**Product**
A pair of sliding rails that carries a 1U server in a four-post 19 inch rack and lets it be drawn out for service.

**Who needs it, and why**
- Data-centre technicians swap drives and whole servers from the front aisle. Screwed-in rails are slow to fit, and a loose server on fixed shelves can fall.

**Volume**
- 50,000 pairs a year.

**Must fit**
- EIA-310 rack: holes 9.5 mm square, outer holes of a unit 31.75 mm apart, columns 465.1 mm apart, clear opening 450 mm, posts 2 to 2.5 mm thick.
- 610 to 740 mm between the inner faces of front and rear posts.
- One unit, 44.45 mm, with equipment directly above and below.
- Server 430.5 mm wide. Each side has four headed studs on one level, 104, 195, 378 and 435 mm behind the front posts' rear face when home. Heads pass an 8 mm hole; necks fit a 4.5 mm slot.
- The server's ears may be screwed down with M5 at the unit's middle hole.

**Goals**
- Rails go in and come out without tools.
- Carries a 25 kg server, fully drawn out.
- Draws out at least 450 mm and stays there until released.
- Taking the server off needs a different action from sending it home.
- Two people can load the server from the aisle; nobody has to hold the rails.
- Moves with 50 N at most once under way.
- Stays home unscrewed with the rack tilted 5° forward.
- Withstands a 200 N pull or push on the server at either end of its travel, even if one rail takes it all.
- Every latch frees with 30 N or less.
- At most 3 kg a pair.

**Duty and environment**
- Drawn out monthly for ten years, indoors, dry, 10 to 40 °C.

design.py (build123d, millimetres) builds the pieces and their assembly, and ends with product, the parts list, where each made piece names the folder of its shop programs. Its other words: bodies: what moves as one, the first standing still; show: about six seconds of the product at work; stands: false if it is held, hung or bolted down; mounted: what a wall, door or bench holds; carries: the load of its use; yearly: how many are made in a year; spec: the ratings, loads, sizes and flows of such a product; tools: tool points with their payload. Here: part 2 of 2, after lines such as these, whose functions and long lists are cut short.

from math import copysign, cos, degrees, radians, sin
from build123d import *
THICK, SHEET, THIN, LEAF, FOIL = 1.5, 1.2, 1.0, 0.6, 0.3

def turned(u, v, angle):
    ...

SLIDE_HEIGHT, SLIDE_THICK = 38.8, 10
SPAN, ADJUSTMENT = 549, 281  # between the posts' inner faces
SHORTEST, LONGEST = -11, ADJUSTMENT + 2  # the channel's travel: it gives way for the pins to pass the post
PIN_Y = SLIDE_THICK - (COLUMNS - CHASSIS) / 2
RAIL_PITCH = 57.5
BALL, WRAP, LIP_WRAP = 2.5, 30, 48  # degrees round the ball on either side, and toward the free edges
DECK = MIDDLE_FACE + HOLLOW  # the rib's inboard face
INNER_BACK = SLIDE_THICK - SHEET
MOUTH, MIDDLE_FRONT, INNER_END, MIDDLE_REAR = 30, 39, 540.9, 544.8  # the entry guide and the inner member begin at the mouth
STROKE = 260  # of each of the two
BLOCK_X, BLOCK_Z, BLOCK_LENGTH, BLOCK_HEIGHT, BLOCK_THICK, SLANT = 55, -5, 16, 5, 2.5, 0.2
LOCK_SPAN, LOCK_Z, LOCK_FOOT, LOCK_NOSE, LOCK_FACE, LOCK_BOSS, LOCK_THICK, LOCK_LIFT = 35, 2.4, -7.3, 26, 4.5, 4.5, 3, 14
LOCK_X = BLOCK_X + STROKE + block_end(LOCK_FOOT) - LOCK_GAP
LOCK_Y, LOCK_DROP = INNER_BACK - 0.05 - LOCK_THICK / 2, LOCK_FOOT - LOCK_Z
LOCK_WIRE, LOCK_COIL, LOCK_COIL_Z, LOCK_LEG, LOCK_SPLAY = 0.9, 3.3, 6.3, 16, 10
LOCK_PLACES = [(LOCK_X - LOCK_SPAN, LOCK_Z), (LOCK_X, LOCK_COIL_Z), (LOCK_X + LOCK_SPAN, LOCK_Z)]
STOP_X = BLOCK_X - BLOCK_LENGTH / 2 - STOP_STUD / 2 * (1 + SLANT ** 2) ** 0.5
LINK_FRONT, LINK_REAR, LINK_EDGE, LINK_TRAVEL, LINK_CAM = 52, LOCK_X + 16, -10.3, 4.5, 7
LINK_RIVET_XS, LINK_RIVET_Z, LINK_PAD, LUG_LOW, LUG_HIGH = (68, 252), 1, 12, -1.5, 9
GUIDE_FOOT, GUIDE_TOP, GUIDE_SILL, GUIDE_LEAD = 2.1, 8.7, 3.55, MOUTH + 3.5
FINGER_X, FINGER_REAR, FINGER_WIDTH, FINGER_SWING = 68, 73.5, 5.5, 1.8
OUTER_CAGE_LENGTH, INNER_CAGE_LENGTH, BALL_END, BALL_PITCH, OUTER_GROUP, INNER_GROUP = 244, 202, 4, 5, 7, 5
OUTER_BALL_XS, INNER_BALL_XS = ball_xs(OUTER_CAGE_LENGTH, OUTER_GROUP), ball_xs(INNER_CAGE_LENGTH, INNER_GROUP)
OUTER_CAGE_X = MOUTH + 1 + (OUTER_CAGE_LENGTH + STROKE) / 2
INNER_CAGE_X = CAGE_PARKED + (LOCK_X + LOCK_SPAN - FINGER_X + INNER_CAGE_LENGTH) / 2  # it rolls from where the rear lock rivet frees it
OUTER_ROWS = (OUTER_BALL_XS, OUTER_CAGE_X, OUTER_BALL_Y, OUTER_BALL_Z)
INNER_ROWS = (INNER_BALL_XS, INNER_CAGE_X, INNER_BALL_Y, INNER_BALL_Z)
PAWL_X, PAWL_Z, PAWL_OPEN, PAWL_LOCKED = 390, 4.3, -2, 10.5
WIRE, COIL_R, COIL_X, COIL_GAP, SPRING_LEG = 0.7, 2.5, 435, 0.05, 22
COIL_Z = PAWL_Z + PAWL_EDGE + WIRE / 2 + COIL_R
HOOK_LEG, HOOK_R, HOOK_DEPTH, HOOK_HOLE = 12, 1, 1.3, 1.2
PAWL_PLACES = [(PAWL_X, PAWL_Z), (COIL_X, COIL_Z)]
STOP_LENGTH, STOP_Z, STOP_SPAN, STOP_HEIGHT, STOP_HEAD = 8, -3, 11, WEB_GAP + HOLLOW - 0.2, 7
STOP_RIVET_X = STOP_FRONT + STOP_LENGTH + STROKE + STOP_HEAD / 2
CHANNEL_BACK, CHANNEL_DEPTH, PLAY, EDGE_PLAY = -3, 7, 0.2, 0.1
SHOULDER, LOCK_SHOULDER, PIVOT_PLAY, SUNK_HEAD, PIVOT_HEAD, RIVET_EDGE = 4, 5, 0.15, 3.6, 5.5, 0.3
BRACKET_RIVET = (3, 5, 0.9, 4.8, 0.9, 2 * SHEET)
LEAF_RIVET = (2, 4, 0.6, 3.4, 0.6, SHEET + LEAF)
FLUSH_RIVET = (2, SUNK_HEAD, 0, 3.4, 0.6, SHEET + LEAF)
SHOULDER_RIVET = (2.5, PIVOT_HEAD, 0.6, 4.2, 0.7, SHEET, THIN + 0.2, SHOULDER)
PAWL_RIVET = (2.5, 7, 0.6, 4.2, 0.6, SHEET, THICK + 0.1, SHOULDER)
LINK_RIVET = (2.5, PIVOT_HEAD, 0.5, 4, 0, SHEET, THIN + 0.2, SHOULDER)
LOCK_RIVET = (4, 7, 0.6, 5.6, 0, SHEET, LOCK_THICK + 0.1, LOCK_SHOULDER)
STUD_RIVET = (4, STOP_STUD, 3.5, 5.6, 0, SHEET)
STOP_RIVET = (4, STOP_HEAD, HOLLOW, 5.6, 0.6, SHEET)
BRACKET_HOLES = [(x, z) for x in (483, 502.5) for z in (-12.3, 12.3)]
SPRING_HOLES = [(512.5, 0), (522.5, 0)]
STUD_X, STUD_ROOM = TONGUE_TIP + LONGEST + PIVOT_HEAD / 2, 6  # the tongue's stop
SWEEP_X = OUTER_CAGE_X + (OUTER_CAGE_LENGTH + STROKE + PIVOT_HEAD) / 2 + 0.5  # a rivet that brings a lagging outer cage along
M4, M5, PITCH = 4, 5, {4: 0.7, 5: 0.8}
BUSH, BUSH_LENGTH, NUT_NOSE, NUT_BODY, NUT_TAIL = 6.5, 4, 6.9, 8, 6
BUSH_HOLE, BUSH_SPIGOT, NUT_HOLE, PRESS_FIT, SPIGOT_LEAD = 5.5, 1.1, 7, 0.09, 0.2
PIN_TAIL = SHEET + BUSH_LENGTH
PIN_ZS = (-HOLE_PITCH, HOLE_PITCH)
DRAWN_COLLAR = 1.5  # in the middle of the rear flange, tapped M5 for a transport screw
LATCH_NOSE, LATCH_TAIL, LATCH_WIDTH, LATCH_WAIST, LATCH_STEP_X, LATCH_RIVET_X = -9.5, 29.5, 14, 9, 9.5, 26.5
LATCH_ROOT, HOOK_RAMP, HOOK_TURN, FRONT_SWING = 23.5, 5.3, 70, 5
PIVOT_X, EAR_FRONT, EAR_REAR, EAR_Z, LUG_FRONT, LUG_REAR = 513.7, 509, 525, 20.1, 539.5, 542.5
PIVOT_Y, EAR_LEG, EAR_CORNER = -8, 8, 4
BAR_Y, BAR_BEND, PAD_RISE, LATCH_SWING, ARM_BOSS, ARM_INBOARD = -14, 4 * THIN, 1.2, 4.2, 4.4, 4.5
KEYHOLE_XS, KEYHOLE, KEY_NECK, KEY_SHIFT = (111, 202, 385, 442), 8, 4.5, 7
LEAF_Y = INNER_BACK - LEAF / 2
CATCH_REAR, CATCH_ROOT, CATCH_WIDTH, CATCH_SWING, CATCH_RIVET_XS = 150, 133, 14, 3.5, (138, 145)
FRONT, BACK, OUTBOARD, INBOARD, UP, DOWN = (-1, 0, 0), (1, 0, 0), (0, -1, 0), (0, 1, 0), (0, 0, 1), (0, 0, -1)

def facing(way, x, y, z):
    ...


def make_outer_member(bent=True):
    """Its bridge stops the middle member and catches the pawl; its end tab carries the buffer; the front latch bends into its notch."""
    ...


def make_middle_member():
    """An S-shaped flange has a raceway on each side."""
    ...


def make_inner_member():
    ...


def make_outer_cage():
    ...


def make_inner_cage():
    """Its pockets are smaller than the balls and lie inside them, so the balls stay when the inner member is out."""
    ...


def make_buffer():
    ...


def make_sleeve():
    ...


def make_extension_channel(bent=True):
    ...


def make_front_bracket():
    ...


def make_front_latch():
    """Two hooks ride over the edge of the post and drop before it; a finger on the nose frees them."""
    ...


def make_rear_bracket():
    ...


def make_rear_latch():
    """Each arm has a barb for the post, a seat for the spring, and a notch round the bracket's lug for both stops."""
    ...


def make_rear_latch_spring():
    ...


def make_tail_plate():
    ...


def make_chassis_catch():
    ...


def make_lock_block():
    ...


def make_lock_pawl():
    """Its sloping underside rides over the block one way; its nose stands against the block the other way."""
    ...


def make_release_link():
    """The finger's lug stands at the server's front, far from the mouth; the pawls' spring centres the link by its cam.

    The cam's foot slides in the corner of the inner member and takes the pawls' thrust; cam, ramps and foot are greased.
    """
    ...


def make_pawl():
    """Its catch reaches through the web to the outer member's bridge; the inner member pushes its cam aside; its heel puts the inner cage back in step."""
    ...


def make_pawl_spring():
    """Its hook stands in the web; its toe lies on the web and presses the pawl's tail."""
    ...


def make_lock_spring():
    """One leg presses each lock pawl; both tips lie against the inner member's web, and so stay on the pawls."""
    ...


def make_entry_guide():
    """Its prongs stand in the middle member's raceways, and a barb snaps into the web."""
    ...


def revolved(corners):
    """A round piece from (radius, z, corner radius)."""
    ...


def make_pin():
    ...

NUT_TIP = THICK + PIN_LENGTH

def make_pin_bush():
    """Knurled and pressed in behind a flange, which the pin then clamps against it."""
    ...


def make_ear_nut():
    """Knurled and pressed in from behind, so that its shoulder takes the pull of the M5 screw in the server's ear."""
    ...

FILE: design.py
def rivet_head(d, head, head_height, tail, tail_height, grip, shoulder=0, neck=0):
    """A rivet down to its shank, sunk if its head has no height; the sheets that it grips lie below z = 0."""
    if not head_height:
        return [(0, 0, 0), (head / 2, 0, 0), (d / 2, (d - head) / 2, 0)]
    step = [(neck / 2, shoulder, 0), (neck / 2, 0, 0)] if shoulder else []
    top = shoulder + head_height
    return [(0, top, 0), (head / 2 - RIVET_EDGE, top, 0), (head / 2, top - RIVET_EDGE, 0), (head / 2, shoulder, 0), *step, (d / 2, 0, 0)]

def set_rivet(sizes):
    """A rivet as set; a tail of no height fills a countersink."""
    d, _, _, tail, height, grip = sizes[:6]
    upset = [(d / 2, -grip, 0), (tail / 2, -grip, 0)] if height else [(d / 2, (tail - d) / 2 - grip, 0)]
    return revolved(rivet_head(*sizes) + upset + [(tail / 2, -grip - height, 0), (0, -grip - height, 0)])


def make_bracket_rivet():
    return set_rivet(BRACKET_RIVET)


def make_leaf_rivet():
    return set_rivet(LEAF_RIVET)


def make_flush_rivet():
    return set_rivet(FLUSH_RIVET)


def make_shoulder_rivet():
    return set_rivet(SHOULDER_RIVET)


def make_pawl_rivet():
    return set_rivet(PAWL_RIVET)


def make_link_rivet():
    return set_rivet(LINK_RIVET)


def make_lock_rivet():
    return set_rivet(LOCK_RIVET)


def make_stop_stud():
    return set_rivet(STUD_RIVET)


def make_stop_rivet():
    return set_rivet(STOP_RIVET)


def make_ball():
    with BuildPart() as ball:
        Sphere(BALL / 2)
    return ball.part


RAIL_ZS = [EAR_Z + SHOULDER_RIVET[6] + SHOULDER_RIVET[2] + i * RAIL_PITCH for i in range(2)]
PAWL_COIL_Y, LOCK_COIL_Y = DECK + WIRE / 2 + COIL_GAP, LOCK_Y + LOCK_WIRE

if __name__ == "__main__":
    def pair(piece, *places):
        return [Pos(0, 0, z) * place * piece for z in RAIL_ZS for place in places or [Pos()]]

    lock_pawls = [Pos(LOCK_X - LOCK_SPAN, LOCK_Y, LOCK_Z), Pos(LOCK_X + LOCK_SPAN, LOCK_Y, LOCK_Z) * Rot(0, 0, 180)]
    balls = [Pos(middle + x, y, side * z) for xs, middle, y, z in (OUTER_ROWS, INNER_ROWS) for side in (-1, 1) for x in xs]
    pins = [facing(way, x, PIN_Y, z) for way, x in ((FRONT, 0), (BACK, SPAN)) for z in PIN_ZS]
    bushes = [facing(way, x, PIN_Y, z) for way, x in ((FRONT, THICK), (BACK, SPAN - SHEET)) for z in PIN_ZS]
    leaf_rivets = [*[facing(OUTBOARD, x, CHANNEL_BACK, z) for x, z in SPRING_HOLES], facing(OUTBOARD, LATCH_RIVET_X, -LEAF, 0)]
    shoulder_rivets = [facing(DOWN, PIVOT_X, PIVOT_Y, -EAR_Z), facing(UP, PIVOT_X, PIVOT_Y, EAR_Z), facing(OUTBOARD, STUD_X, -SHEET, 0),
                       facing(OUTBOARD, SWEEP_X, DECK - SHEET, 0)]
    assembly = Compound(children=[
        *pair(make_outer_member()),  # Outer member
        *pair(make_sleeve()),  # Sleeve
        *pair(make_front_bracket()),  # Front bracket
        *pair(make_front_latch()),  # Front latch
        *pair(make_buffer()),  # Buffer
        *pair(make_extension_channel()),  # Extension channel
        *pair(make_rear_bracket()),  # Rear bracket
        *pair(make_rear_latch()),  # Rear latch
        *pair(make_rear_latch_spring()),  # Rear latch spring
        *pair(make_middle_member()),  # Middle member
        *pair(make_lock_block()),  # Lock block
        *pair(make_entry_guide()),  # Entry guide
        *pair(make_pawl(), Pos(PAWL_X, DECK, PAWL_Z)),  # Pawl
        *pair(make_pawl_spring(), Pos(COIL_X, PAWL_COIL_Y, COIL_Z) * Rot(0, 180, 0)),  # Pawl spring
        *pair(make_inner_member()),  # Inner member
        *pair(make_tail_plate()),  # Tail plate
        *pair(make_lock_pawl(), *lock_pawls),  # Lock pawl
        *pair(make_lock_spring(), Pos(LOCK_X, LOCK_COIL_Y, LOCK_COIL_Z) * Rot(180, LOCK_SPLAY, 0)),  # Lock spring
        *pair(make_release_link()),  # Release link
        *pair(make_chassis_catch()),  # Chassis catch
        *pair(make_outer_cage(), Pos(OUTER_CAGE_X, 0)),  # Outer cage
        *pair(make_inner_cage(), Pos(INNER_CAGE_X, 0)),  # Inner cage
        *pair(make_ball(), *balls),  # Ball
        *pair(make_pin(), *pins),  # Pin
        *pair(make_pin_bush(), *bushes),  # Pin bush
        *pair(make_ear_nut(), facing(FRONT, THICK, PIN_Y, 0)),  # Ear nut
        *pair(make_bracket_rivet(), *[facing(OUTBOARD, x, CHANNEL_BACK - SHEET, z) for x, z in BRACKET_HOLES]),  # Bracket rivet
        *pair(make_leaf_rivet(), *leaf_rivets),  # Leaf rivet
        *pair(make_flush_rivet(), *[facing(INBOARD, x, SLIDE_THICK, 0) for x in CATCH_RIVET_XS]),  # Flush rivet
        *pair(make_shoulder_rivet(), *shoulder_rivets),  # Shoulder rivet
        *pair(make_pawl_rivet(), *[facing(INBOARD, x, DECK, z) for x, z in PAWL_PLACES]),  # Pawl rivet
        *pair(make_link_rivet(), *[facing(OUTBOARD, x, INNER_BACK, LINK_RIVET_Z) for x in LINK_RIVET_XS]),  # Link rivet
        *pair(make_lock_rivet(), *[facing(OUTBOARD, x, INNER_BACK, z) for x, z in LOCK_PLACES]),  # Lock rivet
        *pair(make_stop_stud(), facing(OUTBOARD, STOP_X, INNER_BACK, BLOCK_Z)),  # Stop stud
        *pair(make_stop_rivet(), facing(OUTBOARD, STOP_RIVET_X, DECK - SHEET, STOP_Z)),  # Stop rivet
    ])

STRONG_STEEL = "structural steel S355"
STEEL, SPRING_STRIP, RIVET_WIRE = "mild steel S235", "stainless spring steel 301", "cold-heading steel C10C"
PER_RAIL = {"Ball": 4 * (OUTER_GROUP + INNER_GROUP), "Pin": 4, "Pin bush": 4, "Bracket rivet": 4, "Leaf rivet": 3, "Flush rivet": 2, "Shoulder rivet": 4,
            "Pawl rivet": 2, "Link rivet": 2, "Lock rivet": 3, "Lock pawl": 2}


def made(name, material, finish="zinc steel", **words):
    return {name: {"folder": name.lower().replace(" ", "_"), "material": material, "finish": finish, **words}}


def rail(n, z):
    """What product says of one rail: number n, with its middle at z."""
    def of(piece, *which):
        count = PER_RAIL.get(piece, 1)
        return [f"{piece}-{(n - 1) * count + i}" for i in which or range(1, count + 1)]

    def one(*pieces):
        return [f"{piece}-{n}" for piece in pieces]

    def riveted(rivets, *pieces):
        return [[rivet, piece, "stake"] for rivet in rivets for piece in one(*pieces)]

    def put(copies, way, travel=20):
        return {"put": copies, "from": way, "travel": travel}

    def slide(name, on, travel):
        return {"name": f"{name} {n}", "type": "slide", "on": on, "moves": f"{name} {n}", "at": [MOUTH, 0, z], "axis": FRONT, "range": [0, travel]}

    def hinge(name, on, x, y, height, axis, swing):
        return {"name": f"{name} {n}", "type": "hinge", "on": on, "moves": f"{name} {n}", "at": [x, y, z + height], "axis": axis, "range": swing}

    def stop(joint, at, copies):
        return {"joint": f"{joint} {n}", "at": at, "between": copies}

    def spring(piece, start, end):
        return {"copy": f"{piece}-{n}", **{word: [body, [x, y, z + height]] for word, (body, x, y, height) in (("from", start), ("to", end))}}

    def spin(cage, xs, x, y, height):
        return {"name": f"{cage} ball {n}", "type": "hinge", "on": f"{cage} cage {n}", "moves": f"{cage} ball {n}",
                "at": [x + xs[0], y, z + height], "axis": INBOARD}

    def rolling(cage, ball, drive, *members):
        """A ball rolls on both members, and so takes its cage half as far as the one that moves."""
        return [{"follows": f"{cage} {what} {n}", "drive": f"{drive} {n}", "ratio": ratio, "friction": True, "planet": True,
                 "between": [ball, member]} for what, ratio, member in zip(("cage", "ball"), (0.5, degrees(1 / BALL)), one(*members))]

    def limb(name, piece, tip, root, y, height, width, axis, swing):
        return {"name": f"{name} {n}", "of": f"{piece}-{n}", "at": [root, y, height], "axis": axis, "range": [0, swing],
                "box": [[min(tip, root), y - 3, height - width / 2 - 1], [max(tip, root), y + 3, height + width / 2 + 1]]}

    balls = iter(of("Ball"))
    rows = [[next(balls) for _ in xs] for xs in (OUTER_BALL_XS, OUTER_BALL_XS, INNER_BALL_XS, INNER_BALL_XS)]
    leg_x, leg_z = turned(LOCK_LEG, -LOCK_COIL, -LOCK_SPLAY)
    middle, inner = f"middle {n}", f"inner {n}"
    return {
        "bodies": {
            f"extension {n}": one("Extension channel", "Rear bracket", "Rear latch spring") + of("Pin", 3, 4) + of("Pin bush", 3, 4)
            + of("Bracket rivet") + of("Leaf rivet", 1, 2) + of("Shoulder rivet", 1, 2),
            f"rear latch {n}": one("Rear latch"),
            f"outer cage {n}": one("Outer cage") + rows[0] + rows[1][1:], f"outer ball {n}": rows[1][:1],
            middle: one("Middle member", "Lock block", "Entry guide", "Pawl spring", "Stop rivet") + of("Pawl rivet") + of("Shoulder rivet", 4),
            f"pawl {n}": one("Pawl"),
            f"inner cage {n}": one("Inner cage") + rows[2] + rows[3][1:], f"inner ball {n}": rows[3][:1],
            inner: one("Inner member", "Tail plate", "Chassis catch", "Lock spring", "Stop stud")
            + of("Flush rivet") + of("Link rivet") + of("Lock rivet"),
            f"release {n}": one("Release link"), f"front lock {n}": of("Lock pawl", 1), f"rear lock {n}": of("Lock pawl", 2)},
        "joins": [
            [*one("Sleeve", "Outer member"), "weld"], [*one("Front bracket", "Outer member"), "weld"],  # spot welds; the bracket has one on each arm and two on its tail
            [*one("Tail plate", "Inner member"), "weld"],  # two spot welds
            [*one("Lock block", "Middle member"), "weld"],  # two laser seams 12 long and 2 apart, through the web from its hollow side, flush
            [*one("Entry guide", "Middle member"), "snap"], [*one("Buffer", "Outer member"), "press"], [*one("Ear nut", "Front bracket"), "press"],
            *[[bush, *one(bracket), "press"] for bush, bracket in zip(of("Pin bush"), 2 * ["Front bracket"] + 2 * ["Rear bracket"])],
            *riveted(of("Bracket rivet"), "Extension channel", "Rear bracket"),
            *riveted(of("Leaf rivet", 1, 2), "Rear latch spring", "Rear bracket"),
            *riveted(of("Leaf rivet", 3), "Front latch", "Outer member"),
            *riveted(of("Flush rivet"), "Chassis catch", "Inner member"),
            *riveted(of("Link rivet") + of("Lock rivet") + of("Stop stud"), "Inner member"),
            *riveted(of("Shoulder rivet", 1, 2), "Rear bracket"), *riveted(of("Shoulder rivet", 3), "Sleeve"),
            *riveted(of("Pawl rivet") + of("Stop rivet") + of("Shoulder rivet", 4), "Middle member")],
        "joints": [
            slide("extension", "frame", LONGEST) | {"axis": BACK, "range": [SHORTEST, LONGEST]},
            hinge("rear latch", f"extension {n}", PIVOT_X, PIVOT_Y, 0, UP, [0, LATCH_SWING]),
            slide("outer cage", "frame", STROKE / 2), slide("middle", "frame", STROKE) | {"holds_by": one("Buffer", "Tail plate")},
            hinge("pawl", middle, PAWL_X, DECK, PAWL_Z, INBOARD, [PAWL_OPEN, PAWL_LOCKED]),
            slide("inner cage", middle, STROKE / 2), slide("inner", middle, STROKE) | {"comes_out": True},  # once its release is pushed
            slide("release", inner, LINK_TRAVEL) | {"at": [LINK_FRONT, INNER_BACK, z], "range": [-LINK_TRAVEL, LINK_TRAVEL]},
            hinge("front lock", inner, LOCK_X - LOCK_SPAN, LOCK_Y, LOCK_Z, OUTBOARD, [0, LOCK_LIFT]),
            hinge("rear lock", inner, LOCK_X + LOCK_SPAN, LOCK_Y, LOCK_Z, INBOARD, [0, LOCK_LIFT]),
            spin("outer", *OUTER_ROWS), spin("inner", *INNER_ROWS)],
        "stops": [
            stop("extension", SHORTEST, one("Rear bracket", "Sleeve")), stop("extension", LONGEST, one("Extension channel") + of("Shoulder rivet", 3)),
            stop("rear latch", 0, one("Rear latch", "Rear bracket")),
            stop("middle", 0, one("Middle member", "Buffer")), stop("middle", STROKE, one("Stop rivet", "Outer member")),
            stop("inner", 0, one("Stop stud", "Lock block")), stop("inner", STROKE, of("Lock pawl", 2) + one("Lock block")),
            *[stop("release", at, one("Release link") + of("Link rivet", 1)) for at in (-LINK_TRAVEL, LINK_TRAVEL)]],
        "couples": rolling("outer", rows[1][0], "middle", "Outer member", "Middle member")
        + rolling("inner", rows[3][0], "inner", "Middle member", "Inner member"),
        "limbs": [limb("front latch", "Front latch", LATCH_NOSE - 1, LATCH_ROOT, -LEAF / 2, 0, LATCH_WIDTH, DOWN, FRONT_SWING),
                  limb("catch", "Chassis catch", KEYHOLE_XS[0] - 25, CATCH_ROOT, LEAF_Y, 0, CATCH_WIDTH, UP, CATCH_SWING),
                  limb("cage catch", "Entry guide", FINGER_REAR + 1, GUIDE_LEAD + 2, DECK - 0.7, LOCK_Z, FINGER_WIDTH, DOWN, FINGER_SWING)],
        "followers": [{"joint": f"pawl {n}", "between": one("Pawl", "Inner member"), "toward": 1},
                      {"joint": f"front lock {n}", "between": of("Lock pawl", 1) + one("Release link", "Lock block"), "toward": -1},
                      {"joint": f"rear lock {n}", "between": of("Lock pawl", 2) + one("Release link"), "toward": -1},
                      {"joint": f"cage catch {n}", "between": [f"cage catch {n}", *of("Lock rivet", 1, 2)], "toward": -1}],
        "bends": [one("Rear latch spring", "Rear latch"), one("Buffer", "Tail plate")],
        "springs": [spring("Pawl spring", (middle, COIL_X + HOOK_LEG, PAWL_COIL_Y - HOOK_DEPTH, COIL_Z - COIL_R),
                           (f"pawl {n}", COIL_X - SPRING_LEG, PAWL_COIL_Y, COIL_Z - COIL_R)),
                    spring("Lock spring", (f"front lock {n}", LOCK_X - leg_x, LOCK_COIL_Y, LOCK_COIL_Z + leg_z),
                           (f"rear lock {n}", LOCK_X + leg_x, LOCK_COIL_Y, LOCK_COIL_Z + leg_z))],
        "order": [
            {"group": f"rear end {n}", "steps": [
                {"put": one("Rear bracket")}, put(of("Pin bush", 3, 4), FRONT, 4), {"put": one("Rear latch"), "path": [[4.5, 0, 0], [0, -30, 0]]},
                put(of("Shoulder rivet", 1), DOWN), put(of("Shoulder rivet", 2), UP),
                put(one("Rear latch spring"), INBOARD), put(of("Leaf rivet", 1, 2), OUTBOARD),
                put(one("Extension channel"), OUTBOARD), put(of("Bracket rivet"), OUTBOARD)]},
            {"group": f"inner member {n}", "steps": [
                {"put": one("Inner member")}, put(one("Tail plate"), OUTBOARD),
                put(one("Release link"), (0, *turned(-1, 0, -20))), put(one("Chassis catch"), OUTBOARD),  # the link goes in aslant, its foot behind the flange's lip
                put(of("Flush rivet"), INBOARD), put(of("Lock pawl"), OUTBOARD), put(one("Lock spring"), OUTBOARD),
                put(of("Link rivet") + of("Lock rivet") + of("Stop stud"), OUTBOARD)]},
            {"group": f"inner balls {n}", "steps": [{"put": one("Inner cage")}, put(rows[2], DOWN, 3), put(rows[3], UP, 3)]},  # grease keeps them in their pockets
            {"group": f"middle member {n}", "steps": [
                {"put": one("Middle member")}, put(one("Lock block"), INBOARD), put([f"@inner balls {n}"], BACK, 345),
                put(one("Pawl"), INBOARD), put(one("Pawl spring"), INBOARD), put(of("Pawl rivet"), INBOARD),
                put(of("Stop rivet") + of("Shoulder rivet", 4), OUTBOARD)]},
            {"group": f"sleeve {n}", "steps": [{"put": one("Sleeve")}, put(of("Shoulder rivet", 3), OUTBOARD)]},
            {"group": f"outer member {n}", "steps": [
                {"put": one("Outer member")}, put([f"@sleeve {n}"], OUTBOARD), put(one("Front bracket"), OUTBOARD),
                put(of("Pin bush", 1, 2) + one("Ear nut"), BACK, 15),
                put(one("Front latch"), FRONT, 42), put(of("Leaf rivet", 3), OUTBOARD),
                put(one("Outer cage"), INBOARD), put(rows[0], UP, 4), put(rows[1], DOWN, 4)]},
            put([f"@outer member {n}"], INBOARD),
            put([f"@middle member {n}"], BACK, 520), put(one("Buffer"), INBOARD), put(one("Entry guide"), FRONT, 85),
            put([f"@rear end {n}"], BACK, 510), put(of("Pin", 1, 2), FRONT, 8), put(of("Pin", 3, 4), BACK, 6),
            put([f"@inner member {n}"], FRONT, 590)],  # the block lifts the rear lock pawl as it passes, and the release the front one
    }


def both(moves, seconds):
    return {"move": {f"{joint} {n}": to for joint, to in moves.items() for n in (1, 2)}, "seconds": seconds}


lower, upper = rail(1, RAIL_ZS[0]), rail(2, RAIL_ZS[1])


def thread(male, d, start, end):
    return {"male": male, "d": d, "pitch": PITCH[d], "from": start, "to": end}


product = {
    "name": "Tool-less 1U sliding rack rail pair",
    "yearly": 50000,

    "pieces": {
        # The outer member's end tab is folded once the slide is filled
        # The tongue is pressed flat once the channel is in the sleeve; its hook and the outer member's bridge are formed at cut-off
        **made("Outer member", STRONG_STEEL, set=True), **made("Middle member", STRONG_STEEL),
        **made("Inner member", STRONG_STEEL), **made("Sleeve", STEEL), **made("Extension channel", STEEL, set=True),
        **made("Front bracket", STRONG_STEEL),
        **made("Rear bracket", STRONG_STEEL, threads=[thread(False, M5, [SPAN, PIN_Y, 0], [SPAN - SHEET - DRAWN_COLLAR, PIN_Y, 0])]),
        **made("Tail plate", STRONG_STEEL), **made("Pawl", "steel DC01"),
        **made("Lock block", STRONG_STEEL), **made("Lock pawl", "sintered steel", "blackened steel"), **made("Release link", "steel DC01"),
        **made("Outer cage", "galvanised steel DX51D"), **made("Inner cage", "galvanised steel DX51D"),
        **made("Rear latch", SPRING_STRIP, "stainless steel"),
        **made("Front latch", SPRING_STRIP, "stainless steel", flexible=True),
        **made("Rear latch spring", SPRING_STRIP, "stainless steel", flexible=True),
        **made("Chassis catch", SPRING_STRIP, "stainless steel", flexible=True),
        **made("Pawl spring", SPRING_STRIP, "stainless steel", flexible=True),
        **made("Lock spring", SPRING_STRIP, "stainless steel", flexible=True),
        **made("Entry guide", "acetal (POM)", "black plastic"), **made("Buffer", "rubber NBR", "black rubber"),
        **made("Pin", RIVET_WIRE, "nickel", threads=[thread(True, M4, [0, 0, -PITCH[M4]], [0, 0, -PIN_TAIL])]),
        **made("Pin bush", RIVET_WIRE, "nickel", threads=[thread(False, M4, [0, 0, BUSH_SPIGOT], [0, 0, -BUSH_LENGTH])]),
        **made("Ear nut", RIVET_WIRE, "nickel", threads=[thread(False, M5, [0, 0, NUT_TIP], [0, 0, -NUT_TAIL])]),
        **made("Bracket rivet", RIVET_WIRE, set=True), **made("Leaf rivet", RIVET_WIRE, set=True),
        **made("Flush rivet", RIVET_WIRE, set=True), **made("Shoulder rivet", RIVET_WIRE, set=True),
        **made("Pawl rivet", RIVET_WIRE, set=True), **made("Link rivet", RIVET_WIRE, set=True),
        **made("Lock rivet", RIVET_WIRE, set=True), **made("Stop stud", RIVET_WIRE, set=True), **made("Stop rivet", RIVET_WIRE, set=True),
        "Ball": {"bought": f"BALL {BALL}"}},
    "bodies": {"frame": ["Outer member-1", "Outer member-2"], **lower["bodies"], **upper["bodies"]},
    **{key: lower[key] + upper[key] for key in lower if key != "bodies"},

    "show": [both({"extension": 150, "rear latch": LATCH_SWING, "front latch": FRONT_SWING}, 1),
             both({"rear latch": 0, "front latch": 0}, 0.3), both({"middle": STROKE}, 1), both({"inner": STROKE}, 1),
             both({"release": LINK_TRAVEL, "inner": STROKE - 0.5}, 0.4), both({"inner": 0}, 0.8), both({"middle": 0, "release": 0}, 0.8)],
    "stands": False,
    "mounted": ["Front bracket-1", "Front bracket-2"],  # the rear posts hold the rear brackets too, and so fix the length
    "carries": [{"on": ["Inner member-1", "Inner member-2"], "newtons": 314}],
    "spec": {"size": [587, None, None], "rated_kg": 32,
             "mates": [["Front bracket-1", "rack 19 rail"], ["Rear bracket-1", "rack 19 rail"], ["Ear nut-1", "M5"]],
             # In service the hands grip the server, whose ear screws, if fitted, take a screwdriver
             "swap": {"pull": FRONT, "grip": "Inner member-1", "release": "release 1", "tools": False}},
}
